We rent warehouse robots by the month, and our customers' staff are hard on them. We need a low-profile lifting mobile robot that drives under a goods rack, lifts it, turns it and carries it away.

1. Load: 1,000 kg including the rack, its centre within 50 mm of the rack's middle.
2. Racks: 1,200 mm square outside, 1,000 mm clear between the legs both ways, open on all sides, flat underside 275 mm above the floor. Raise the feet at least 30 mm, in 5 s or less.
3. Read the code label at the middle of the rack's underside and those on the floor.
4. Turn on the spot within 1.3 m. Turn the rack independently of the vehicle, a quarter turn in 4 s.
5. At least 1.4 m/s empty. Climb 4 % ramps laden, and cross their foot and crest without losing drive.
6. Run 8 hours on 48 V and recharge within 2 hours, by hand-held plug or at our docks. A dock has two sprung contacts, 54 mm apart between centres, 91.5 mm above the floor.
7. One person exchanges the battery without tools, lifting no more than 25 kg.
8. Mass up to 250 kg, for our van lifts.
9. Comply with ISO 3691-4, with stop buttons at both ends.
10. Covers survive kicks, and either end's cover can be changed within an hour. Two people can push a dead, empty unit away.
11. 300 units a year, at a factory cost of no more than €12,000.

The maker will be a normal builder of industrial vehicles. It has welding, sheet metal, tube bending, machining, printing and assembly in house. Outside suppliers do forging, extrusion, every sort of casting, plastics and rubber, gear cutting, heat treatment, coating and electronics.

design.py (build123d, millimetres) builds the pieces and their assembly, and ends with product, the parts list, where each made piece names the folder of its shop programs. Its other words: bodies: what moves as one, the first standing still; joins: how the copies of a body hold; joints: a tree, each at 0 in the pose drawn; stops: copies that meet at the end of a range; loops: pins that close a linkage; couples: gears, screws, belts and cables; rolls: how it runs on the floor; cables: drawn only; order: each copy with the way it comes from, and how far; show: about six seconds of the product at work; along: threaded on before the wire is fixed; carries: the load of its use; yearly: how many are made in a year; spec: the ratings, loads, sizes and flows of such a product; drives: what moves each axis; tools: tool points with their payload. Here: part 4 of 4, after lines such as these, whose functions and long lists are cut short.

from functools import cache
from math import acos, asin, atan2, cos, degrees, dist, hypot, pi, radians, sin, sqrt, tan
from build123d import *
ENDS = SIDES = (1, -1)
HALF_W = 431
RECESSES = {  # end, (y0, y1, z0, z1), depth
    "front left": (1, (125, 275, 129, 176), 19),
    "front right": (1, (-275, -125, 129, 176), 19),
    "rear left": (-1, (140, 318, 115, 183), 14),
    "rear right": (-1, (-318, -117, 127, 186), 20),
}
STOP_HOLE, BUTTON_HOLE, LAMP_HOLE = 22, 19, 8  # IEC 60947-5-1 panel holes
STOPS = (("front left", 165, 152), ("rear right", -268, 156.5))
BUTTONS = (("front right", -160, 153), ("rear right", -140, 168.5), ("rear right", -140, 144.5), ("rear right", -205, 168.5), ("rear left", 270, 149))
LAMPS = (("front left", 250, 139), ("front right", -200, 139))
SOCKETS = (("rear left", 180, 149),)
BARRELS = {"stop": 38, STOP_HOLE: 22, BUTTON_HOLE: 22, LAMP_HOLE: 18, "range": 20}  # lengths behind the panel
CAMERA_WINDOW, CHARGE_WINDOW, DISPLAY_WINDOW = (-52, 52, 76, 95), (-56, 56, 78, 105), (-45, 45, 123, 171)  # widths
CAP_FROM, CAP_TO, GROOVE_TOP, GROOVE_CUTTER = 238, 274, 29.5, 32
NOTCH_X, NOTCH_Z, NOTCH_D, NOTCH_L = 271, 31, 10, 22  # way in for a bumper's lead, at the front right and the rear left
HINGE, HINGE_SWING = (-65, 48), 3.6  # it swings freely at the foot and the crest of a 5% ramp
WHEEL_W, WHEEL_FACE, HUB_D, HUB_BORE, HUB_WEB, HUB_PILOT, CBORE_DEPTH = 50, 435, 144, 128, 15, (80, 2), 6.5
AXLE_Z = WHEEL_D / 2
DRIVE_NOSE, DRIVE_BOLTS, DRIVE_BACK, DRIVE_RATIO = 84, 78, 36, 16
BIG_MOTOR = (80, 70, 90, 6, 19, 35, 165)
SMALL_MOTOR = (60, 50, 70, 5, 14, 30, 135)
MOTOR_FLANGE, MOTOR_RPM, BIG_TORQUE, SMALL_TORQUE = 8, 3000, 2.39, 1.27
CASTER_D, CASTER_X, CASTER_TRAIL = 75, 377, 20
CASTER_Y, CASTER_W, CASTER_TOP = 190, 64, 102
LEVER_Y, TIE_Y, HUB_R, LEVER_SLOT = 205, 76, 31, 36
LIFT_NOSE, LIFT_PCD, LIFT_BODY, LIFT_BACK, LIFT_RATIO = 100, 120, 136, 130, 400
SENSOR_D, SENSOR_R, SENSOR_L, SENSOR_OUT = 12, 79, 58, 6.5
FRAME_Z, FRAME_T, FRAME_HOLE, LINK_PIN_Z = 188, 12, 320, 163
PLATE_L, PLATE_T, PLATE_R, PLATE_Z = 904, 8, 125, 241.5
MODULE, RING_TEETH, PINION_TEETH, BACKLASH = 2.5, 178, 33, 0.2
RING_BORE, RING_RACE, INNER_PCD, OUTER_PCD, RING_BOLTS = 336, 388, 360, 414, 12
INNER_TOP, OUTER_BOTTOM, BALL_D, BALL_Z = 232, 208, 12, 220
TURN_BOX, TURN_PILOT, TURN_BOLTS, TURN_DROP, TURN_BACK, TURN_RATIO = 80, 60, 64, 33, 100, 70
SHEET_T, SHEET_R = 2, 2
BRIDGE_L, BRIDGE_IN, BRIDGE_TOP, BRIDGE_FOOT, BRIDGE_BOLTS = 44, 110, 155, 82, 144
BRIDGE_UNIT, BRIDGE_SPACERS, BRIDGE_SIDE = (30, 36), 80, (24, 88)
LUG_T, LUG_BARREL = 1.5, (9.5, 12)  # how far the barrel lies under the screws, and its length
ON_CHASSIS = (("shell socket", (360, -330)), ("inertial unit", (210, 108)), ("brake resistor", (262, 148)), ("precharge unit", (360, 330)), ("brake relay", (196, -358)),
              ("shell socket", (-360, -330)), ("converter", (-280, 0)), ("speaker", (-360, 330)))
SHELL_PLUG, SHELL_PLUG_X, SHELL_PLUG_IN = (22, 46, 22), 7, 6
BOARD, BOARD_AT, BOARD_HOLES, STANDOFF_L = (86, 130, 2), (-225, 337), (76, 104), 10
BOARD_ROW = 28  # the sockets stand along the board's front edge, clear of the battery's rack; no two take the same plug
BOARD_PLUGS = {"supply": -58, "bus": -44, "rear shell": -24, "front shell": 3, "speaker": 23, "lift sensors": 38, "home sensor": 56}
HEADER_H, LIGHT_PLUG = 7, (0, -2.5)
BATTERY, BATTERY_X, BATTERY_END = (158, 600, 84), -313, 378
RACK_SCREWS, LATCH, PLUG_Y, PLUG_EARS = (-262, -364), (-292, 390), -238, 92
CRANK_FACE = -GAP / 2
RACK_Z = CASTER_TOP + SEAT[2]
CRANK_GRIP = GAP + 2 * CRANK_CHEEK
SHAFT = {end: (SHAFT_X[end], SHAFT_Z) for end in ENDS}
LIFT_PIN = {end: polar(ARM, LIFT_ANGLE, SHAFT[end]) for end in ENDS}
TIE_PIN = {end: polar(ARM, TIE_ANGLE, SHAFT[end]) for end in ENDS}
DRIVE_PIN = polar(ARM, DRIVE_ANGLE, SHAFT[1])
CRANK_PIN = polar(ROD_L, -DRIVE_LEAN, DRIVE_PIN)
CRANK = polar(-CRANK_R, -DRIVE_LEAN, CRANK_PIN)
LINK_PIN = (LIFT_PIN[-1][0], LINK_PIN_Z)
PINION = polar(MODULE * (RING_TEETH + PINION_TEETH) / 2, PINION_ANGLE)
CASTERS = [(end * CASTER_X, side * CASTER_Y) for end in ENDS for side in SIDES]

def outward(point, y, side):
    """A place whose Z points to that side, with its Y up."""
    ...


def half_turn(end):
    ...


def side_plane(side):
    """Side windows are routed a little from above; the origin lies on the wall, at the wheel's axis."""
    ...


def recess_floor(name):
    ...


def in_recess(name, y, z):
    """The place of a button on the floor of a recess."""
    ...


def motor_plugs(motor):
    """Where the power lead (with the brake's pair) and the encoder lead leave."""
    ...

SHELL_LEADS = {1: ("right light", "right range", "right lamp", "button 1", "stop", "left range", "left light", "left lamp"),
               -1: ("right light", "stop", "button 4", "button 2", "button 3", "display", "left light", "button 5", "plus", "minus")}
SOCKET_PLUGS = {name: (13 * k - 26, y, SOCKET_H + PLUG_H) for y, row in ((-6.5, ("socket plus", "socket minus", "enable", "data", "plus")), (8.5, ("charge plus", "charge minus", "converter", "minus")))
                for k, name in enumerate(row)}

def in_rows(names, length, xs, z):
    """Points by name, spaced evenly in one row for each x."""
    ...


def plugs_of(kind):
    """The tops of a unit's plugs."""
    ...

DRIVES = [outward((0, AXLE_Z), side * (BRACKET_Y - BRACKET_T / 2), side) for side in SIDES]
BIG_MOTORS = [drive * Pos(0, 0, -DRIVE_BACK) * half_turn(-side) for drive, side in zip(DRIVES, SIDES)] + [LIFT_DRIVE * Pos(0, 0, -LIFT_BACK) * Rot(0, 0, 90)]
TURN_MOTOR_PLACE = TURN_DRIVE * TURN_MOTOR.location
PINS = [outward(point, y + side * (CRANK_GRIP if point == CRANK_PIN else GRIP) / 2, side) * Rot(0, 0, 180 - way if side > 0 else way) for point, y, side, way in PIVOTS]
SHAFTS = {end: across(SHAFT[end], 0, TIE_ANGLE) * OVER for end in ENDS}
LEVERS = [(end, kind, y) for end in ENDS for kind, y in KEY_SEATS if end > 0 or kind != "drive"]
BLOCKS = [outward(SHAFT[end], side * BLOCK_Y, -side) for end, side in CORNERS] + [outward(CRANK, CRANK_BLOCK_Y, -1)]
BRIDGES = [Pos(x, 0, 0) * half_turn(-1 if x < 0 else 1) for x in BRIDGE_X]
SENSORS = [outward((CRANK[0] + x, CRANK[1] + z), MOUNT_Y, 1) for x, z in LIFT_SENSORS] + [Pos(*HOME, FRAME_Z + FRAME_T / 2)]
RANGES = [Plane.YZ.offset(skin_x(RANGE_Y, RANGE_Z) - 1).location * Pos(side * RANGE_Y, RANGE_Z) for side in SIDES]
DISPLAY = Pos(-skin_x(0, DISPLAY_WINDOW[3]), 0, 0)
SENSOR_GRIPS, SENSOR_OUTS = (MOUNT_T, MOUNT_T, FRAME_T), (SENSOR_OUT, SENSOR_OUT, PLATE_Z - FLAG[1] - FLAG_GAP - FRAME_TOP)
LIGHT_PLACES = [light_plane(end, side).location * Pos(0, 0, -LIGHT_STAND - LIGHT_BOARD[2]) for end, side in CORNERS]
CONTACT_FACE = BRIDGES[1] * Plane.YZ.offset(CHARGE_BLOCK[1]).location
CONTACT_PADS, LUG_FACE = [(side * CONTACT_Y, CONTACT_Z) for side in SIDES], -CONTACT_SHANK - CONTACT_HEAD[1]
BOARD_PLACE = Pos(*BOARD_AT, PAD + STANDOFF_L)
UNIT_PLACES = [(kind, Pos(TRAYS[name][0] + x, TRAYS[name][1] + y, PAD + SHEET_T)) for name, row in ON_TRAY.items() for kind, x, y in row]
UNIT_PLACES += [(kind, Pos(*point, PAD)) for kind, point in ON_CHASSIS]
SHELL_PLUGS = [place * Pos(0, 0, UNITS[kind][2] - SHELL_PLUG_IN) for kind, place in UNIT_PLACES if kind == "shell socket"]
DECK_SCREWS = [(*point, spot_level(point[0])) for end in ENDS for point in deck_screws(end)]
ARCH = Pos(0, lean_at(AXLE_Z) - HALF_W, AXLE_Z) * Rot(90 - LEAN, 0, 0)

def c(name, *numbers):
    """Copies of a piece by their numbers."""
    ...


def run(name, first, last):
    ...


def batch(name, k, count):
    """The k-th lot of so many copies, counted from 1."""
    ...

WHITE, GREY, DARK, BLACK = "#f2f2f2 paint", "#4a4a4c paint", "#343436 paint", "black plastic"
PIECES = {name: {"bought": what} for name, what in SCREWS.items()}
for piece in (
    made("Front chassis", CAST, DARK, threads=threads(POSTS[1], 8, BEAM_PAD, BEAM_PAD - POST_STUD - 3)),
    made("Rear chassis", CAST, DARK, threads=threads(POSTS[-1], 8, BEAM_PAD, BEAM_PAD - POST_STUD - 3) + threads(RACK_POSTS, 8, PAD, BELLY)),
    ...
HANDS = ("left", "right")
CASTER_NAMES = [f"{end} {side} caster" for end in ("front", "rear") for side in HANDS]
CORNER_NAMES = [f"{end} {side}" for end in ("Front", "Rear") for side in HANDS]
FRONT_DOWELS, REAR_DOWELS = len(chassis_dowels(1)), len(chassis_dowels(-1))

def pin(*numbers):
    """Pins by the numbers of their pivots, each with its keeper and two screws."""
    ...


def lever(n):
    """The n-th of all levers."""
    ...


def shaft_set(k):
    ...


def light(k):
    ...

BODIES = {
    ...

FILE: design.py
    "rear half": (c("Rear chassis") + run("Chassis dowel", FRONT_DOWELS + 1, FRONT_DOWELS + REAR_DOWELS) + c("Earthing brush", 2) + c("Hinge fork", 1, 2) + run("Fork screw", 1, 8)
                  + pin(1, 2) + c("Caster seat", 3, 4) + run("Seat screw", 9, 16) + c("Caster plate", 3, 4)
                  + run("Caster screw", 9, 16) + c("Bearing block", 3, 4) + c("Bearing outer ring", 3, 4) + run("Block screw", 5, 8) + c("Sensor bridge", 2) + c("Bridge screw", 3, 4)
                  + c("Obstacle scanner") + batch("Scanner screw", 2, 4) + c("Charge block") + batch("Camera screw", 2, 4) + c("Charge contact", 1, 2) + c("Contact lug", 1, 2)
                  + [name for piece in ("sleeve", "screw", "washer", "nut") for name in run(f"Contact {piece}", 1, 4)]
                  + c("Control tray") + run("Tray screw", 5, 8) + c("Computer") + c("Safety controller") + c("Radio") + run("Tray unit screw", 9, 14) + run("Tray nut", 9, 14)
                  + c("Bridge nut", 3, 4) + c("Converter") + c("Speaker") + c("Shell socket", 2) + c("Shell plug", 2) + run("Chassis unit screw", 11, 16)
                  + run("Standoff", 1, 4) + c("Interface board") + run("Board screw", 1, 4)
                  + run("Rack post", 1, 3) + c("Battery rack") + c("Socket nut") + run("Rack screw", 1, 4) + c("Battery socket") + c("Socket screw", 1, 2) + c("Battery") + c("Thumb screw")
                  + run("Rear post", 1, 4) + c("Rear lift housing") + c("Housing screw", 1, 2) + c("Deck spacer", 1, 2) + c("Tail spacer", 1, 2) + c("Rear shell")
                  + run("Shell screw", 6, 9) + c("Arch trim A", 2) + c("Arch trim B", 2) + c("Rear left bezel") + c("Rear right bezel") + c("Stop button", 2) + c("Charge socket")
                  + run("Push button", 2, 5) + c("Large panel nut", 2, 3) + run("Button nut", 2, 5) + c("Display") + light(3) + light(4) + c("Battery door")
                  + c("Door magnet", 1, 2) + c("Arch foot A", 2) + c("Arch foot B", 2) + c("Bumper", 2) + c("Bumper cap", 3, 4) + c("Bumper screw", 3, 4)),
    "crank": c("Crank") + c("Lift gearbox flange") + c("Crank dowel") + run("Crank screw", 1, 6) + pin(14) + c("Bearing inner ring", 5),
    "lift rotor": c("Servo rotor", 3) + c("Lift gearbox sun"),
    "connecting rod": c("Connecting rod") + c("Pivot bush", 3, 14),
    "front lever": shaft_set(1) + pin(3, 4, 5, 8, 9),
    "rear lever": shaft_set(2) + pin(6, 7, 10, 11),
    "lift frame": (c("Lift frame") + c("Frame leg", 1, 2) + c("Pivot bush", 8, 9) + c("Frame fork", 1, 2) + pin(12, 13) + run("Frame dowel", 1, 4) + run("Frame screw", 1, 8)
                   + c("Frame apron") + run("Apron screw", 1, 3) + c("Turn gearbox") + run("Turn gearbox screw", 1, 4)
                   + c("Turn motor") + run("Turn motor screw", 1, 4) + c("Ring dowel", 1, 2) + c("Slewing inner ring") + run("Ring screw", 1, RING_BOLTS)
                   + c("Proximity sensor", 3) + c("Sensor nut", 5, 6) + c("Pinion guard") + c("Guard screw", 1, 2)),
    "turntable": (c("Top plate") + c("Spacer ring") + c("Slewing geared ring") + run("Plate screw", 1, RING_BOLTS) + c("Camera window") + run("Window screw", 1, 3)
                  + c("Home flag") + c("Flag screw")),
    "pinion": c("Pinion") + c("Turn gearbox shaft") + c("Pin cap") + c("Cap screw"),
    "turn rotor": c("Turn rotor") + c("Turn gearbox sun"),
}
for k, hand in enumerate(HANDS, 1):
    BODIES[f"{hand} wheel"] = c("Wheel hub", k) + c("Tyre", k) + c("Wheel gearbox flange", k) + c("Wheel dowel", k) + batch("Wheel screw", k, 6)
    BODIES[f"{hand} rotor"] = c("Servo rotor", k) + c("Wheel gearbox sun", k)
    BODIES[f"{hand} tie rod"] = c("Tie rod", k) + c("Pivot bush", 3 + k, 5 + k)
    BODIES[f"{hand} link"] = c("Lift link", k) + c("Pivot bush", 9 + k, 11 + k)
for k, name in enumerate(CASTER_NAMES, 1):
    BODIES[name], BODIES[f"{name} wheel"] = c("Caster fork", k), c("Caster wheel", k)


def joined(how, firsts, seconds):
    return [[a, b, how] for a, b in zip(firsts, seconds * len(firsts) if len(seconds) == 1 else seconds)]


BUSH_SEATS = c("Drive bracket", 1, 2) + c("Connecting rod") + c("Tie rod", 1, 2, 1, 2) + c("Frame leg", 1, 2) + c("Lift link", 1, 2, 1, 2) + c("Connecting rod")
JOINS = (joined("press", run("Chassis dowel", 1, FRONT_DOWELS + REAR_DOWELS), c("Front chassis") * FRONT_DOWELS + c("Rear chassis") * REAR_DOWELS)
         + joined("press", c("Wheel dowel", 1, 2), c("Wheel hub", 1, 2)) + joined("press", c("Crank dowel"), c("Crank"))
         + joined("press", c("Ring dowel", 1, 2), c("Slewing inner ring")) + joined("press", run("Frame dowel", 1, 4), c("Frame leg", 1, 2) + c("Frame fork", 1, 2))
         # self-clinching nuts: the sheet flows into a groove under their knurl, which is left out
         + joined("press", c("Socket nut"), c("Battery rack")) + joined("press", run("Bridge nut", 1, 4), c("Sensor bridge", 1, 1, 2, 2))
         + joined("press", run("Tray nut", 1, 14), c("Power tray") * 8 + c("Control tray") * 6)
         + joined("press", run("Pivot bush", 1, 14), BUSH_SEATS) + joined("press", run("Bearing outer ring", 1, 5), run("Bearing block", 1, 4) + c("Crank block"))
         + joined("press", run("Bearing inner ring", 1, 5), c("Lever shaft", 1, 1, 2, 2) + c("Crank"))
         + [[*lever(n), f"Lever shaft-{ENDS.index(end) + 1}", "press"] for n, (end, _, _) in enumerate(LEVERS, 1)]
         + joined("overmould", c("Tyre", 1, 2), c("Wheel hub", 1, 2))
         + joined("glue", run("Buffer", 1, 4), c("Drive bracket", 1, 2) + c("Stop sleeve", 1, 2))
         + joined("glue", c("Arch trim A", 1) + c("Arch trim B", 1) + c("Range sensor", 1, 2), c("Front shell"))
         + joined("glue", c("Arch trim A", 2) + c("Arch trim B", 2) + c("Display"), c("Rear shell"))
         + [[f"{corner} {piece}-1", f"{corner.split()[0]} shell-1", "glue"] for corner in CORNER_NAMES for piece in ("bezel", "lens")]
         + [join for name in ("Bumper", "Arch foot A", "Arch foot B") for join in joined("glue", c(name, 1, 2), c("Front chassis") + c("Rear chassis"))]
         + joined("glue", c("Door magnet", 1, 2), c("Battery door")) + joined("magnet", c("Door magnet", 1, 2), c("Battery")))

# Joints
UP, DOWN, FORE, AFT, LEFT, RIGHT = [0, 0, 1], [0, 0, -1], [1, 0, 0], [-1, 0, 0], [0, 1, 0], [0, -1, 0]


def xyz(point, y=0):
    return [point[0], y, point[1]]


def hinge(name, on, moves, point, axis, **more):
    return {"name": name, "type": "hinge", "on": on, "moves": moves, "at": list(point), "axis": axis, **more}


JOINTS = [
    # the floor, through the casters, holds the rear half level; on a crest or in a hard stop the buffers take the laden hinge moment, up to 1,700 N m
    hinge("chassis hinge", "front half", "rear half", xyz(HINGE), LEFT, range=[-HINGE_SWING, HINGE_SWING], holds_by="load"),
    # the lift's axis is its crank: half a turn, from dead centre to dead centre, raises the plate by the stroke. It works at any
    # angle of the chassis hinge, and is given for a level floor
    hinge("lift", "front half", "crank", xyz(CRANK, CRANK_FACE), RIGHT, range=[0, 180], after={"chassis hinge": 0}),
    hinge("lift rotor", "front half", "lift rotor", BIG_MOTORS[2].position, RIGHT),
    hinge("connecting rod", "crank", "connecting rod", xyz(CRANK_PIN), RIGHT),
    hinge("front lever", "front half", "front lever", xyz(SHAFT[1]), RIGHT),
    hinge("rear lever", "rear half", "rear lever", xyz(SHAFT[-1]), RIGHT),
    hinge("lift frame", "front lever", "lift frame", xyz(LIFT_PIN[1]), RIGHT),
    hinge("turntable", "lift frame", "turntable", [0, 0, OUTER_BOTTOM], UP),
    hinge("pinion", "lift frame", "pinion", [*PINION, FRAME_Z], UP),
    hinge("turn rotor", "lift frame", "turn rotor", TURN_MOTOR_PLACE.position, FORE),
]
LOOPS = [{"between": ["connecting rod", "front lever"], "at": xyz(DRIVE_PIN), "axis": RIGHT}]
for hand, side in zip(HANDS, SIDES):
    JOINTS += [hinge(f"{hand} wheel", "front half", f"{hand} wheel", [0, side * (WHEEL_FACE - WHEEL_W / 2), AXLE_Z], LEFT),
               hinge(f"{hand} rotor", "front half", f"{hand} rotor", BIG_MOTORS[side < 0].position, LEFT),
               hinge(f"{hand} tie rod", "front lever", f"{hand} tie rod", xyz(TIE_PIN[1], side * TIE_Y), RIGHT),
               hinge(f"{hand} link", "rear lever", f"{hand} link", xyz(LIFT_PIN[-1], side * LEVER_Y), RIGHT)]
    LOOPS += [{"between": [f"{hand} tie rod", "rear lever"], "at": xyz(TIE_PIN[-1], side * TIE_Y), "axis": RIGHT},
              {"between": [f"{hand} link", "lift frame"], "at": xyz(LINK_PIN, side * LEVER_Y), "axis": RIGHT}]
for name, (x, y) in zip(CASTER_NAMES, CASTERS):
    JOINTS += [hinge(name, "front half" if x > 0 else "rear half", name, [x, y, CASTER_TOP - 14], UP),
               hinge(f"{name} wheel", name, f"{name} wheel", [x - CASTER_TRAIL, y, CASTER_D / 2], LEFT)]

COUPLES = [{"follows": f"{hand} rotor", "drive": f"{hand} wheel", "ratio": DRIVE_RATIO, "between": c("Wheel gearbox sun", k) + c("Wheel gearbox flange", k), "unit": True} for k, hand in enumerate(HANDS, 1)]
COUPLES += [{"follows": "lift rotor", "drive": "lift", "ratio": LIFT_RATIO, "between": c("Lift gearbox sun") + c("Lift gearbox flange"), "unit": True},
            {"follows": "pinion", "drive": "turntable", "ratio": -RING_TEETH / PINION_TEETH, "between": c("Pinion") + c("Slewing geared ring")},
            {"follows": "turn rotor", "drive": "pinion", "ratio": TURN_RATIO, "between": c("Turn gearbox sun") + c("Turn gearbox shaft"), "unit": True}]

# Ratings at the joints: the motor's torque through the gearing, or the gearbox's own limit where that is less
TURN_TOTAL = TURN_RATIO * RING_TEETH / PINION_TEETH
DRIVEN = [{"joint": f"{hand} wheel", "by": c("Servo motor", k) + c("Servo rotor", k), "rated": round(0.95 * BIG_TORQUE * DRIVE_RATIO), "peak": round(0.95 * 3 * BIG_TORQUE * DRIVE_RATIO),
           "speed": 6 * MOTOR_RPM / DRIVE_RATIO, "brake": True} for k, hand in enumerate(HANDS, 1)]
DRIVEN += [{"joint": "lift", "by": c("Servo motor", 3) + c("Servo rotor", 3), "rated": 500, "peak": 800, "speed": 6 * MOTOR_RPM / LIFT_RATIO, "brake": True},
           {"joint": "turntable", "by": c("Turn motor") + c("Turn rotor"), "rated": round(0.85 * SMALL_TORQUE * TURN_TOTAL), "peak": 690, "speed": round(6 * MOTOR_RPM / TURN_TOTAL), "brake": True}]


# Order of assembly
def put(copies, way=UP, travel=300):
    return {"put": copies, "from": list(way), "travel": travel}


def group(name, *steps, way=UP, travel=300):
    return [{"group": name, "steps": list(steps)}, put([f"@{name}"], way, travel)]


def way_of(place, sense=1):
    return [round(v, 6) for v in Plane(place).z_dir * sense]


def pinned(n):
    """Steps that push a pin home, slide its keeper into the slot and screw it down, all from one side."""
    names, out, aside = pin(n), way_of(PINS[n - 1]), list(Plane(PINS[n - 1]).x_dir)
    return [put(names[:1], out, CRANK_GRIP + 2), {"put": names[1:2], "path": [[round(4.2 * v, 3) for v in aside], [20 * v for v in out]]}, put(names[2:], out, 20)]


def bushed(name, bushes, *more, **how):
    return group(name.lower(), {"put": [name]}, put(c("Pivot bush", *bushes), RIGHT, 30), *more, **how)


def drive_steps(k):
    out, back = way_of(DRIVES[k - 1]), way_of(DRIVES[k - 1], -1)
    return group(f"{HANDS[k - 1]} drive", {"put": c("Drive bracket", k)}, put(c("Pivot bush", k), out, 40), put(c("Hinge fork", k), AFT, 60), *pinned(k),
                 put(c("Wheel gearbox", k) + c("Wheel gearbox flange", k) + c("Wheel gearbox sun", k), back, 100), put(batch("Wheel gearbox screw", k, 4), out, 60),
                 put(c("Servo motor", k) + c("Servo rotor", k), back, 50), put(batch("Motor screw", k, 4), back, 180))


def wheel_steps(k):
    """The dowel is pressed in on the bench, with its lands across the radius."""
    out, back = way_of(DRIVES[k - 1]), way_of(DRIVES[k - 1], -1)
    tyre = {"put": c("Tyre", k), "in_place": "poured"}
    return group(f"wheel {k}", {"put": c("Wheel hub", k)}, tyre, put(c("Wheel dowel", k), back, 60), way=out, travel=80) + [put(batch("Wheel screw", k, 6), out, 40)]


def block_steps(n, name):
    inward = way_of(BLOCKS[n - 1])
    return group(f"block {n}", {"put": name}, put(c("Bearing outer ring", n) + c("Bearing inner ring", n), inward, 30), way=[-v for v in inward], travel=40)


def hung_on(end, kind, k):
    """What is pinned to a lever on the bench; k is 1 on the left and 2 on the right."""
    if kind == "drive":
        return bushed("Connecting rod-1", (3, 14), way=FORE, travel=80) + pinned(3)
    if kind == "tie":
        return (bushed(f"Tie rod-{k}", (3 + k, 5 + k), travel=80) + pinned(3 + k)) * (end > 0)
    if end > 0:
        return bushed(f"Frame leg-{k}", (7 + k,), put(c("Frame dowel", k), UP, 30), travel=80) + pinned(7 + k)
    return bushed(f"Lift link-{k}", (9 + k, 11 + k), put(c("Frame fork", k), UP, 60), *pinned(11 + k), put(c("Frame dowel", 2 + k), UP, 30), travel=80) + pinned(9 + k)


def lever_steps(k):
    steps, keyway = [], list(Plane(SHAFTS[1]).x_dir)
    for n, (end, kind, y) in enumerate(LEVERS, 1):
        if end == ENDS[k - 1]:
            hung, way = hung_on(end, kind, 1 + (y < 0)), RIGHT if y < 0 else LEFT
            steps += [put(c("Lever key", n), keyway, 20), *(group(f"lever {n}", {"put": lever(n)}, *hung, way=way) if hung else [put(lever(n), way)])]
    steps += [step for n in (2 * k - 1, 2 * k) for step in block_steps(n, c("Bearing block", n))]
    return group(f"lever shaft {k}", {"put": c("Lever shaft", k)}, *steps) + [put(batch("Block screw", k, 4))]


def bridge_steps(k, top, *between):
    return group(f"bridge {k}", {"put": c("Sensor bridge", k)}, *[put(batch("Bridge nut", k, 2), DOWN, 10)] * (k < 3), put(c(top)), put(batch("Scanner screw", k, 4), DOWN, 130), *between,
                 *(put(batch("Camera screw", 2 * k - 1 + j, 2), way_of(BRIDGES[k - 1] * outward((0, 0), 0, side)), 40) for j, side in enumerate(SIDES))) + [put(batch("Bridge screw", k, 2))]


def bezel_steps(corner):
    name, steps = corner.lower(), []
    for piece, spots, nut_name, d, before in (("Stop button", STOPS, "Large panel nut", STOP_HOLE, 0), ("Charge socket", SOCKETS, "Large panel nut", STOP_HOLE, len(STOPS)),
                                              ("Push button", BUTTONS, "Button nut", BUTTON_HOLE, 0), ("Pilot lamp", LAMPS, "Lamp nut", LAMP_HOLE, 0)):
        if numbers := [n for n, spot in enumerate(spots, 1) if spot[0] == name]:
            floor = recess_floor(name).location
            steps += [put(c(piece, *numbers), way_of(floor), 70), put(c(nut_name, *(before + n for n in numbers)), way_of(floor, -1), 50)]
    return [put(c(f"{corner} bezel"), [-RECESSES[name][0], 0, 0], 60), *steps]


def shell_steps(k, *more):
    end = ENDS[k - 1]
    steps = [put(c("Arch trim A", k), way_of(half_turn(-end) * ARCH), 30), put(c("Arch trim B", k), way_of(half_turn(end) * ARCH), 30)]
    for n, side in zip((2 * k - 1, 2 * k), SIDES):
        back, inward = way_of(LIGHT_PLACES[n - 1], -1), way_of(side_plane(side).location, side)
        steps += group(f"light {n}", {"put": light(n)[:1]}, put(light(n)[1:2], back, 20), put(light(n)[2:], back, 20), way=inward, travel=60) + bezel_steps(CORNER_NAMES[n - 1])
    return group(f"shell {k}", {"put": c(("Front shell", "Rear shell")[k - 1])}, *steps, *more)


ORDER = [
    {"put": c("Front chassis")}, put(run("Chassis dowel", 1, FRONT_DOWELS)), put(c("Earthing brush", 1), DOWN, 14),
    *drive_steps(1), *drive_steps(2), put(run("Bracket screw", 1, 8)),
    *group("rear chassis", {"put": c("Rear chassis")}, put(run("Chassis dowel", FRONT_DOWELS + 1, FRONT_DOWELS + REAR_DOWELS)), put(c("Earthing brush", 2), DOWN, 14), way=DOWN, travel=100),
    put(run("Fork screw", 1, 8)), put(c("Buffer", 1, 2)),
    *(step for k in (1, 2) for step in group(f"stop {k}", {"put": c("Stop sleeve", k)}, put(c("Buffer", 2 + k), FORE, 70), way=AFT, travel=70)), put(c("Stop screw", 1, 2), AFT, 100),
    put(run("Caster seat", 1, 4)), put(run("Seat screw", 1, 16)),
    *(put(c("Caster plate", k) + c("Caster fork", k) + c("Caster wheel", k), DOWN, 100) for k in range(1, 5)), put(run("Caster screw", 1, 16), DOWN, 100),
    *group("lift drive", {"put": c("Lift mount")}, put(c("Lift gearbox") + c("Lift gearbox flange") + c("Lift gearbox sun"), RIGHT, 80), put(run("Lift gearbox screw", 1, 8), LEFT, 70),
           put(c("Proximity sensor", 1, 2), LEFT, 70), put(c("Sensor nut", 1, 3), LEFT, 20), put(c("Sensor nut", 2, 4), RIGHT, 100),
           put(c("Servo motor", 3) + c("Servo rotor", 3), RIGHT, 50), put(batch("Motor screw", 3, 4), RIGHT, 180),
           *group("crank", {"put": c("Crank")}, put(c("Crank dowel"), RIGHT, 30), way=LEFT, travel=30), put(run("Crank screw", 1, 6), LEFT, 100)),
    put(run("Mount screw", 1, 4)), *bridge_steps(3, "Rack camera", put(c("Floor camera"), FORE, 60)),
    *lever_steps(2), *lever_steps(1), *pinned(6), *pinned(7), *pinned(14), *block_steps(5, c("Crank block")), put(c("Block screw", 9, 10)),
    *bridge_steps(1, "Navigation scanner", put(c("Depth camera"), FORE, 60)),
    *bridge_steps(2, "Obstacle scanner", *group("charge block", {"put": c("Charge block")}, put(run("Contact sleeve", 1, 4), FORE, 60), put(c("Charge contact", 1, 2), AFT, 20),
                                                put(run("Contact screw", 1, 4), AFT, 70), put(c("Contact lug", 1, 2), FORE, 20), put(run("Contact washer", 1, 4), FORE, 20),
                                                put(run("Contact nut", 1, 4), FORE, 20), way=AFT, travel=80)),
    put(c("Converter") + c("Inertial unit") + c("Speaker") + c("Precharge unit") + c("Brake resistor") + c("Brake relay") + c("Shell socket", 1, 2)),
    put(run("Chassis unit screw", 1, 2 * len(ON_CHASSIS))),
    *group("lift frame", {"put": c("Lift frame")}, put(c("Frame apron"), FORE, 110), put(run("Apron screw", 1, 3), FORE, 20),
           *group("turn drive", {"put": c("Turn gearbox") + c("Turn gearbox shaft") + c("Turn gearbox sun")}, put(c("Turn motor") + c("Turn rotor"), AFT, 50),
                  put(run("Turn motor screw", 1, 4), AFT, 150), way=DOWN, travel=180),
           put(run("Turn gearbox screw", 1, 4)), put(c("Proximity sensor", 3)), put(c("Sensor nut", 5)), put(c("Sensor nut", 6), DOWN, 80)),
    put(run("Frame screw", 1, 8)),
    *group("power tray", {"put": c("Power tray")}, put(run("Tray nut", 1, 8), DOWN, 10), put(c("Servo drive", 1, 2) + c("Contactor") + c("Fuse")), put(run("Tray unit screw", 1, 8))),
    *group("control tray", {"put": c("Control tray")}, put(run("Tray nut", 9, 14), DOWN, 10), put(c("Computer") + c("Safety controller") + c("Radio")), put(run("Tray unit screw", 9, 14))),
    put(run("Tray screw", 1, 8)), put(run("Standoff", 1, 4)), put(c("Interface board")), put(run("Board screw", 1, 4)),
    put(run("Front post", 1, 3) + run("Rear post", 1, 4) + run("Rack post", 1, 3) + c("Nose spacer", 1, 2) + c("Tail spacer", 1, 2)),
    *group("rack", {"put": c("Battery rack")}, put(c("Socket nut"), DOWN, 10)), put(run("Rack screw", 1, 4)), put(c("Battery socket")), put(c("Socket screw", 1, 2)),
    put(c("Front lift housing") + c("Rear lift housing")), put(c("Housing screw", 1, 2) + c("Deck spacer", 1, 2)),
    *group("slewing ring", {"put": c("Slewing inner ring") + c("Slewing geared ring")}, put(c("Ring dowel", 1, 2), DOWN, 30)),
    put(run("Ring screw", 1, RING_BOLTS)), put(c("Pinion")), put(c("Pin cap")), put(c("Cap screw")),
    put(c("Pinion guard")), put(c("Guard screw", 1, 2)),
    put(c("Bumper", 1), FORE, 220), put(c("Bumper", 2), AFT, 220),
    *(put(c(name, *numbers), way, 40) for name in ("Bumper cap", "Bumper screw") for numbers, way in (((1, 3), LEFT), ((2, 4), RIGHT))),
    *(put(c(name, k), way_of(half_turn(hand * end) * ARCH), 30) for name, hand in (("Arch foot A", -1), ("Arch foot B", 1)) for k, end in enumerate(ENDS, 1)),
    *wheel_steps(1), *wheel_steps(2),
    # a shell is plugged in while it lies beside the robot. In service the plate comes off, or the lift is raised and each shell is drawn out from under it
    put(c("Shell plug", 1, 2)),
    *shell_steps(1, put(c("Range sensor", 1, 2), FORE, 70)), *shell_steps(2, put(c("Display"), AFT, 30)), put(run("Shell screw", 1, len(DECK_SCREWS))),
    put(c("Battery"), LEFT, 720), {"put": c("Thumb screw"), "path": [[0, 0, 14], [0, 80, 0]]},
    *group("door", {"put": c("Battery door")}, put(c("Door magnet", 1, 2), RIGHT, 20), way=LEFT, travel=80),
    put(c("Spacer ring")), *group("plate", {"put": c("Top plate")}, put(c("Camera window"), DOWN, 20), put(run("Window screw", 1, 3), DOWN, 20),
                                  put(c("Home flag"), DOWN, 20), put(c("Flag screw"), UP, 30)),
    put(run("Plate screw", 1, RING_BOLTS)),
]

# Cables. A terminal is its point and the way that its cable leaves; a route is its runs along the axes, each to a
# coordinate, or in line with the far terminal if it has none.
BEND, LOOP_BEND = 3.5, 7.5  # radii in cable diameters: where a cable lies still, and in a free loop


def terminal(place, point=(0, 0, 0), way=UP):
    return (place * Pos(*point)).position, (place * Pos(*way)).position - place.position


def plug(kind, name="lead", number=1):
    return terminal([place for unit, place in UNIT_PLACES if unit == kind][number - 1], plugs_of(kind)[name])


def drive_plug(number, name):
    return plug("servo drive", name, number)


def battery_plug(name):
    return terminal(Pos(BATTERY_X, PLUG_Y, RACK_Z + SHEET_T), SOCKET_PLUGS[name])


def board_plug(name, along=0):
    return terminal(BOARD_PLACE, (BOARD_ROW, BOARD_PLUGS[name] + along, BOARD[2] + HEADER_H))


def shell_socket(end, name):
    return plug("shell socket", name, ENDS.index(end) + 1)


def shell_plug(end, name):
    return terminal(SHELL_PLUGS[ENDS.index(end)], in_rows(SHELL_LEADS[end], SHELL_PLUG[1], (SHELL_PLUG_X - 5, SHELL_PLUG_X + 5), SHELL_PLUG[2])[name])


def motor_plug(number, k):
    return terminal([*BIG_MOTORS, TURN_MOTOR_PLACE][number - 1], motor_plugs(BIG_MOTOR if number < 4 else SMALL_MOTOR)[k], FORE)


def brake_plug(number):
    """A wheel motor's brake has a lead of its own, on top of the power plug."""
    return motor_plug(number, 0)[0] + Vector(-5, 0, 10), Vector(*UP)


def light_plug(number):
    return terminal(LIGHT_PLACES[number - 1], (*LIGHT_PLUG, 1.5 - HEADER_H), DOWN)


def tail(place, length, d=0):
    """The end of a barrel, or with its diameter, an angled plug on its top; a negative one is underneath."""
    return terminal(place, (0, d / 2, 4 - length), [0, d / abs(d), 0]) if d else terminal(place, (0, 0, -length), DOWN)


def behind(spot, kind, angled=0):
    return tail(in_recess(*spot), BARRELS[kind], angled and angled * kind)


def socket_pole(k):
    return behind(SOCKETS[0], STOP_HOLE)[0] + Vector(0, 0, 5 - 10 * k), behind(SOCKETS[0], STOP_HOLE)[1]


def sensor_tail(number, d=0):
    return tail(SENSORS[number - 1], SENSOR_L - SENSOR_OUTS[number - 1] - SENSOR_GRIPS[number - 1] / 2, d)


def range_tail(side):
    return tail(RANGES[side < 0], BARRELS["range"])


def bumper_tail(end):
    return terminal(half_turn(end), (CAP_TO, -HALF_W - 2, NOTCH_Z), LEFT)

def contact_lug(k):
    x, y = CONTACT_PADS[k]
    return terminal(CONTACT_FACE, (x, y - LUG_BARREL[0], LUG_FACE - LUG_BARREL[1]), DOWN)


def scanner_plug(end, k):
    """The safety outputs, then Ethernet."""
    return terminal(BRIDGES[0], (-25, 16 * k - 8, BRIDGE_TOP + 12), AFT) if end > 0 else terminal(BRIDGES[1], (-15, 25, BRIDGE_TOP + 20 + 12 * k), LEFT)


def bends(corners, radius):
    """The point and the way at the start, the middle and the end of each bend of a route."""
    ways = []
    for before, here, after in zip(corners, corners[1:], corners[2:]):
        a, b = (here - before).normalized(), (after - here).normalized()
        half = acos(min(a.dot(b), 1)) / 2
        if half > 0.01:
            leg = radius * tan(half)
            ways += [(here - a * leg, a), (here + (b - a).normalized() * radius * (1 / cos(half) - 1), (a + b).normalized()), (here + b * leg, b)]
    return ways


def cable(d, finish, start, runs, end, carried=None):
    """The first and the last of the runs are the straight lengths at the terminals. A carried terminal rides on the lift frame, a free loop beyond the end.
    The loop goes round a corner, which it cuts as the lift rises."""
    out, *runs, back = runs.split()
    corners, last = [start[0], start[0] + start[1] * float(out)], end[0] + end[1] * float(back)
    for word in runs:
        k, point = "xyz".index(word[0]), list(corners[-1])
        point[k] = float(word[1:] or tuple(last)[k])
        corners.append(Vector(*point))
    corners[-1:] = [last, end[0]]
    through = [["front half" if point.X > HINGE[0] else "rear half", point, way] for point, way in [start, *bends(corners, BEND * d), (end[0], -end[1])]]
    if carried:
        corner = carried[0] + carried[1] * (end[0] - carried[0]).dot(carried[1])
        through += [["lift frame", point, way] for point, way in [*bends([end[0], corner, carried[0]], LOOP_BEND * d), (carried[0], -carried[1])]]
    return {"d": d, "finish": finish, "through": [[body, [round(v, 2) for v in point], [round(v, 4) for v in way]] for body, point, way in through]}


def loop_end(x, y, z, way=FORE):
    """Where a free loop to the lift frame begins."""
    return terminal(Pos(x, y, z), way=way)


RED, BLUE, ORANGE, GREEN, YELLOW, GREY_LEAD = (f"{colour} plastic" for colour in ("#c02820", "#2848a0", "#e07018", "#2c8040", "#d8b020", "#707074"))

# 48 V rail: the battery (40 Ah, 63 A, 150 A for seconds) through its own two-pole breaker, behind the door, and its socket; plus goes on through the
#   80 A fuse and the contactor to both servo drives, in 10 mm2 cores. The precharge unit bridges the contactor through 22 ohm (2.5 A) for a second
#   before it closes. The drives share one link, whose chopper burns up to 1.5 kW in the braking resistor when the pack takes no charge.
#   The rear contacts and the charging socket charge the pack with 27 A, in 6 mm2 cores; its management board keeps both dead until it finds a charger there.
# 24 V rail: the converter (10 A, short-circuit proof), on the socket's fused pair, feeds the computer (2 A with what hangs on it), the safety controller
#   (3 A with the contactor's coil and the drives' logic and brakes), the brake relay (1 A) and the interface board (0.5 A), which makes 5 V (0.5 A) and 3.3 V (0.1 A).
#   These are the most that each draws; the mean is 85 W, or 94 W from the pack. Driving a third of the time laden and a third empty, with its lifts,
#   adds 117 W, so nine tenths of 1,920 Wh last 8.2 hours.
# Drive 1 runs the left and right wheel motors, drive 2 the turn and lift motors: an orange cable for each motor (2 mm2: 20 A, 60 A peak; turn motor
#   1 mm2: 10 A, 30 A), and a green one for its encoder. The turn motor's two hang in free loops to the lift frame. The lift and turn brakes have a pair
#   in the orange cable; the wheels' brakes are fed through the brake relay.
# Yellow: both scanners' safety outputs, both stop buttons and both bumpers are inputs of the safety controller, which drops the contactor, reads its mirror
#   contact, takes the drives' torque off and lets the brakes fall. It has both wheels' encoder signals from drive 1, and sets the protective fields by speed:
#   3.9 m up to 1.4 m/s, and 4.7 m at full speed, which is for the empty robot only. Laden it keeps to 1.2 m/s, and runs about 3.5 m down a 5% ramp before its brakes alone stop it. Its cables to the drives also carry CAN.
# Push buttons: 1 (start) is an input of the interface board. 2 (on and off) is wired to the pack, which switches both rails. 3 (reset) and 5 (lower the lift,
#   only while held) go to the safety controller. 4 (brake release) pulls the brake relay, which puts 24 V straight on the wheels' brakes, and its second
#   contact takes the torque off; with a flat pack, the relay's own battery feeds both.
# Grey: both scanners, the three cameras and the radio have Ethernet and 24 V from the computer; the inertial unit, the battery's management,
#   the safety controller and the interface board have CAN.
# Black: the end, home and range sensors are inputs of the interface board; lights, lamps, speaker and display its outputs.
# All that sits in a shell is wired to that shell's one plug. The bumpers' leads are potted in their holes. The ties that bundle the cables, and hold them
#   at each plug, at the hinge and at the start of each free loop, and the spare length that lets a shell be laid beside the robot, are left out
CABLES = [
    # power
    cable(6, RED, battery_plug("plus"), "21 x-225 z125 y-160 z60 x-35 y-65 x60 y130 x235 y280 z x345 y x 30", plug("fuse", "in")),
    cable(6, RED, plug("fuse", "out"), "50 y415 z y 63", plug("contactor", "in")),
    cable(6, RED, plug("contactor", "out"), "53 x345 y x 35", drive_plug(2, "plus")),
    cable(6, RED, drive_plug(2, "plus on"), "35 y320 x y 35", drive_plug(1, "plus")),
    cable(6, BLUE, battery_plug("minus"), "21 x-225 y-150 z60 x-90 y-50 x50 y270 x140 z x y 21", drive_plug(2, "minus")),
    cable(6, BLUE, drive_plug(2, "minus on"), "35 x290 y285 x y 35", drive_plug(1, "minus")),
    cable(3, RED, plug("fuse", "precharge"), "11 x y 13", plug("precharge unit", "in")),
    cable(3, RED, plug("precharge unit", "out"), "47 y x 13", plug("contactor", "precharge")),
    cable(5, BLACK, drive_plug(1, "resistor"), "30 y255 z x y 35", plug("brake resistor")),
    cable(5, RED, contact_lug(0), "18 y-65 x-415 z y x 33", battery_plug("charge plus")),
    cable(5, BLUE, contact_lug(1), "18 z45 y-90 z105 x y-270 z y 53", battery_plug("charge minus")),
    cable(5, RED, shell_socket(-1, "plus"), "128 x-410 y x 33", battery_plug("socket plus")),
    cable(5, BLUE, shell_socket(-1, "minus"), "148 y x 53", battery_plug("socket minus")),
    cable(3, BLACK, shell_socket(-1, "enable"), "113 x-290 y x 18", battery_plug("enable")),
    cable(4, BLACK, battery_plug("converter"), "18 y-265 z y x 20", plug("converter", "in")),
    cable(4, BLACK, plug("converter", "computer"), "20 y-260 x z y 14", plug("computer", "supply")),
    cable(4, BLACK, plug("converter", "safety"), "15 x-315 y z x 14", plug("safety controller", "supply")),
    cable(4, BLACK, plug("converter", "board"), "15 x-240 y x 36", board_plug("supply")),
    cable(3, BLACK, plug("converter", "relay"), "15 x-240 y-275 z65 x-85 y-315 x-45 z x75 y-355 x y 87", plug("brake relay", "supply")),
    # motors and brakes
    cable(7, ORANGE, drive_plug(1, "motor 1"), "45 x z130 y z 28", motor_plug(1, 0)),
    cable(4, GREEN, drive_plug(1, "encoder 1"), "45 x z130 y190 z y 18", motor_plug(1, 1)),
    cable(7, ORANGE, drive_plug(1, "motor 2"), "45 x130 z130 y245 x z y 28", motor_plug(2, 0)),
    cable(4, GREEN, drive_plug(1, "encoder 2"), "45 x135 z110 y265 x35 y140 z x y 18", motor_plug(2, 1)),
    cable(7, ORANGE, drive_plug(2, "motor 2"), "45 x345 y x 28.5", motor_plug(3, 0)),
    cable(4, GREEN, drive_plug(2, "encoder 2"), "14 x300 y285 x355 z y x 28.5", motor_plug(3, 1)),
    cable(6, ORANGE, drive_plug(2, "motor 1"), "45 y z105 x z 30", loop_end(190, 262, 150), motor_plug(4, 0)),
    cable(4, GREEN, drive_plug(2, "encoder 1"), "25 x295 y320 x y 110", loop_end(120, 280, 160), motor_plug(4, 1)),
    cable(3, BLACK, drive_plug(1, "brakes"), "11 x140 y275 z65 x55 y-300 x z y 17", plug("brake relay", "drive")),
    cable(3, BLACK, plug("brake relay", "left brake"), "11 y-305 z65 x y165 z y 11", brake_plug(1)),
    cable(3, BLACK, plug("brake relay", "right brake"), "12 x85 y x 15", brake_plug(2)),
    cable(3, BLACK, shell_socket(-1, "relay"), "28 x-315 z70 y-280 x-50 y-305 z x y 82", plug("brake relay", "button")),
    # stop circuit
    cable(4, YELLOW, plug("safety controller", "drive 1"), "30 x-215 y-270 z75 x-45 y-130 x65 y190 z135 y z x 45", drive_plug(1, "bus")),
    cable(4, YELLOW, plug("safety controller", "drive 2"), "14 x-215 y-275 z70 x-45 z35 y280 x45 z65 x215 z y340 x y 25", drive_plug(2, "bus")),
    cable(3, YELLOW, plug("safety controller", "speed"), "11 x-220 y-270 z65 x-50 z35 y285 x45 z65 x190 y z x 11", drive_plug(1, "speed")),
    cable(3, YELLOW, plug("safety controller", "contactor"), "20 x-240 y-280 z85 x-45 y-130 x70 y140 z60 x225 y275 x z y 11", plug("contactor", "coil")),
    cable(3, YELLOW, plug("safety controller", "precharge"), "25 x-220 y-265 z65 x-50 z40 y-45 z70 x55 y265 x325 y z x 11", plug("precharge unit", "coil")),
    cable(3, YELLOW, plug("safety controller", "front scanner"), "15 x-275 y-280 z80 x-45 z55 y-305 z x y 47", scanner_plug(1, 0)),
    cable(3, YELLOW, plug("safety controller", "rear scanner"), "11 x-320 z105 y x z 35", scanner_plug(-1, 0)),
    cable(3, YELLOW, plug("safety controller", "front shell"), "15 x-220 y-310 x-150 z60 x-45 z x80 y x 113", shell_socket(1, "safety")),
    cable(4, YELLOW, plug("safety controller", "rear shell"), "14 x y 92", shell_socket(-1, "safety")),
    cable(3, YELLOW, plug("safety controller", "front bumper"), "30 y-335 x-150 y-305 z60 x-45 z35 x45 z60 x219 y z x 43", bumper_tail(1)),
    cable(3, YELLOW, plug("safety controller", "rear bumper"), "20 x-235 y-265 z100 y265 z75 y x z 28", bumper_tail(-1)),
    # data; the computer's cables pass behind the right hinge stop
    cable(4, GREY_LEAD, plug("computer", "navigation"), "30 x-175 y-323 x-140 y-295 z60 x-45 z x y 52", scanner_plug(1, 1)),
    cable(4, GREY_LEAD, plug("computer", "obstacle"), "60 x-320 y-235 z x-420 y-115 x-450 y x 25", scanner_plug(-1, 1)),
    cable(4, GREY_LEAD, plug("computer", "depth"), "25 x-180 y-300 x-145 z60 x-45 z175 x y z 62", terminal(BRIDGES[0], (2 - BRIDGE_L / 2, 0, BRIDGE_SIDE[1] + 8), AFT)),
    cable(4, GREY_LEAD, plug("computer", "rack"), "25 y-275 z115 y-135 z60 x y z 78", terminal(BRIDGES[2], (-BRIDGE_L / 2, 0, BRIDGE_TOP + 12), AFT)),
    cable(4, GREY_LEAD, plug("computer", "floor"), "20 y-280 z105 y-140 z55 x y z 75", terminal(BRIDGES[2], (2 - BRIDGE_L / 2, -20, BRIDGE_SIDE[1]), AFT)),
    cable(4, GREY_LEAD, plug("computer", "radio"), "60 y-390 x y 100", plug("radio")),
    cable(3, GREY_LEAD, plug("computer", "safety"), "11 y-410 x y 21", plug("safety controller", "computer")),
    cable(3, GREY_LEAD, plug("computer", "battery"), "20 y-270 x y 13", battery_plug("data")),
    cable(3, GREY_LEAD, plug("computer", "inertial"), "11 x-175 y-275 z80 x-45 y-130 x70 z55 y30 x z y 21", plug("inertial unit")),
    cable(3, GREY_LEAD, plug("computer", "board"), "11 x-185 y-265 x-215 z y-155 x-240 y x 41", board_plug("bus")),
    # interface board
    cable(5, BLACK, board_plug("front shell"), "41 x-245 y-50 z35 x-90 z70 x80 y-235 z110 y z x 113", shell_socket(1, "board")),
    cable(4, BLACK, board_plug("rear shell"), "36 x-250 y25 x-320 y x 33", shell_socket(-1, "board")),
    cable(3, BLACK, board_plug("speaker"), "41 x y 24", plug("speaker")),
    cable(3, BLACK, board_plug("lift sensors", -4), "21 x-150 y330 x-50 z180 y305 x260 y265 x315 y z x 39.5", sensor_tail(1, SENSOR_D)),
    cable(3, BLACK, board_plug("lift sensors", 4), "11 x-175 y330 x-50 z30 y x45 z60 x z 10.5", sensor_tail(2)),
    cable(3, BLACK, board_plug("home sensor"), "16 x y235 z30 y z 15", loop_end(-110, 150, 52, LEFT), sensor_tail(3)),
    # front shell
    cable(3, YELLOW, behind(STOPS[0], "stop"), "14 x z y 105", shell_plug(1, "stop")),
    cable(3, BLACK, behind(BUTTONS[0], BUTTON_HOLE), "14 z y x 40", shell_plug(1, "button 1")),
    cable(3, BLACK, behind(LAMPS[0], LAMP_HOLE), "14 z180 y-200 z x y 40", shell_plug(1, "left lamp")),
    cable(3, BLACK, behind(LAMPS[1], LAMP_HOLE), "14 z x y 40", shell_plug(1, "right lamp")),
    cable(3, BLACK, range_tail(1), "32.7 y320 x350 z y x 100", shell_plug(1, "left range")),
    cable(3, BLACK, range_tail(-1), "37.7 y-370 x340 y x 10.5", shell_plug(1, "right range")),
    cable(3, BLACK, light_plug(1), "14 z y-350 x395 y x 105", shell_plug(1, "left light")),
    cable(3, BLACK, light_plug(2), "22 x340 z x y 15", shell_plug(1, "right light")),
    # rear shell
    cable(5, RED, socket_pole(0), "22 z y-225 x y 125", shell_plug(-1, "plus")),
    cable(5, BLUE, socket_pole(1), "22 y-130 z y-235 x y 105", shell_plug(-1, "minus")),
    cable(3, YELLOW, behind(STOPS[1], "stop"), "14 x y 81.5", shell_plug(-1, "stop")),
    cable(3, BLACK, behind(BUTTONS[1], BUTTON_HOLE), "22 y-225 z x y 50", shell_plug(-1, "button 2")),
    cable(3, YELLOW, behind(BUTTONS[2], BUTTON_HOLE), "14 z y-280 x y 40", shell_plug(-1, "button 3")),
    cable(3, BLACK, behind(BUTTONS[3], BUTTON_HOLE, 1), "11 y-225 x z y 55", shell_plug(-1, "button 4")),
    cable(3, YELLOW, behind(BUTTONS[4], BUTTON_HOLE, 1), "36.5 y160 x-435 z x-400 y x 65", shell_plug(-1, "button 5")),
    cable(3, BLACK, terminal(DISPLAY, (6, 30, DISPLAY_WINDOW[3] - 7), FORE), "16.8 y60 z120 x-400 y-370 z x y 15", shell_plug(-1, "display")),
    cable(3, BLACK, light_plug(3), "14 y360 x-400 z y-360 x y 50", shell_plug(-1, "left light")),
    cable(3, BLACK, light_plug(4), "22 x-335 y z x 30", shell_plug(-1, "right light")),
]

# It drives under a rack, lifts it, turns it a quarter, carries it on, turns it again and sets it down
WORK = (({"roll": 500}, 1.2), ({"lift": 180}, 1.4), ({"turntable": 90}, 1.2), ({"roll": 1000}, 1.2), ({"turntable": 180}, 1), ({"lift": 0}, 1.2))

product = {
    "name": "Low-profile lifting mobile robot, 1,000 kg",
    "yearly": 300,
    "pieces": PIECES,
    "bodies": BODIES,
    "joins": JOINS,
    "joints": JOINTS,
    "loops": LOOPS,
    "couples": COUPLES,
    "stops": [{"joint": "chassis hinge", "at": sense * HINGE_SWING, "between": c("Hinge fork") + c("Buffer", n)} for sense, n in ((1, 1), (-1, 3))],
    "drives": DRIVEN,
    "tools": [{"on": "Top plate-1", "at": [0, 0, PLATE_Z + PLATE_T], "payload_kg": 1000}],
    "rolls": {"along": FORE, "wheels": [[f"{hand} wheel", f"Tyre-{k}"] for k, hand in enumerate(HANDS, 1)] + [[f"{name} wheel", f"Caster wheel-{k}"] for k, name in enumerate(CASTER_NAMES, 1)]},
    "carries": [{"on": ["Top plate-1"], "newtons": 9810}],
    "cables": CABLES,
    "order": ORDER,
    "show": [{"move": {**move, "chassis hinge": 0}, "light": True, "seconds": seconds} for move, seconds in WORK],
    "spec": {"size": [950, 880, PLATE_Z + PLATE_T], "grams": 215000, "volts": 48, "run_hours": 8},
}
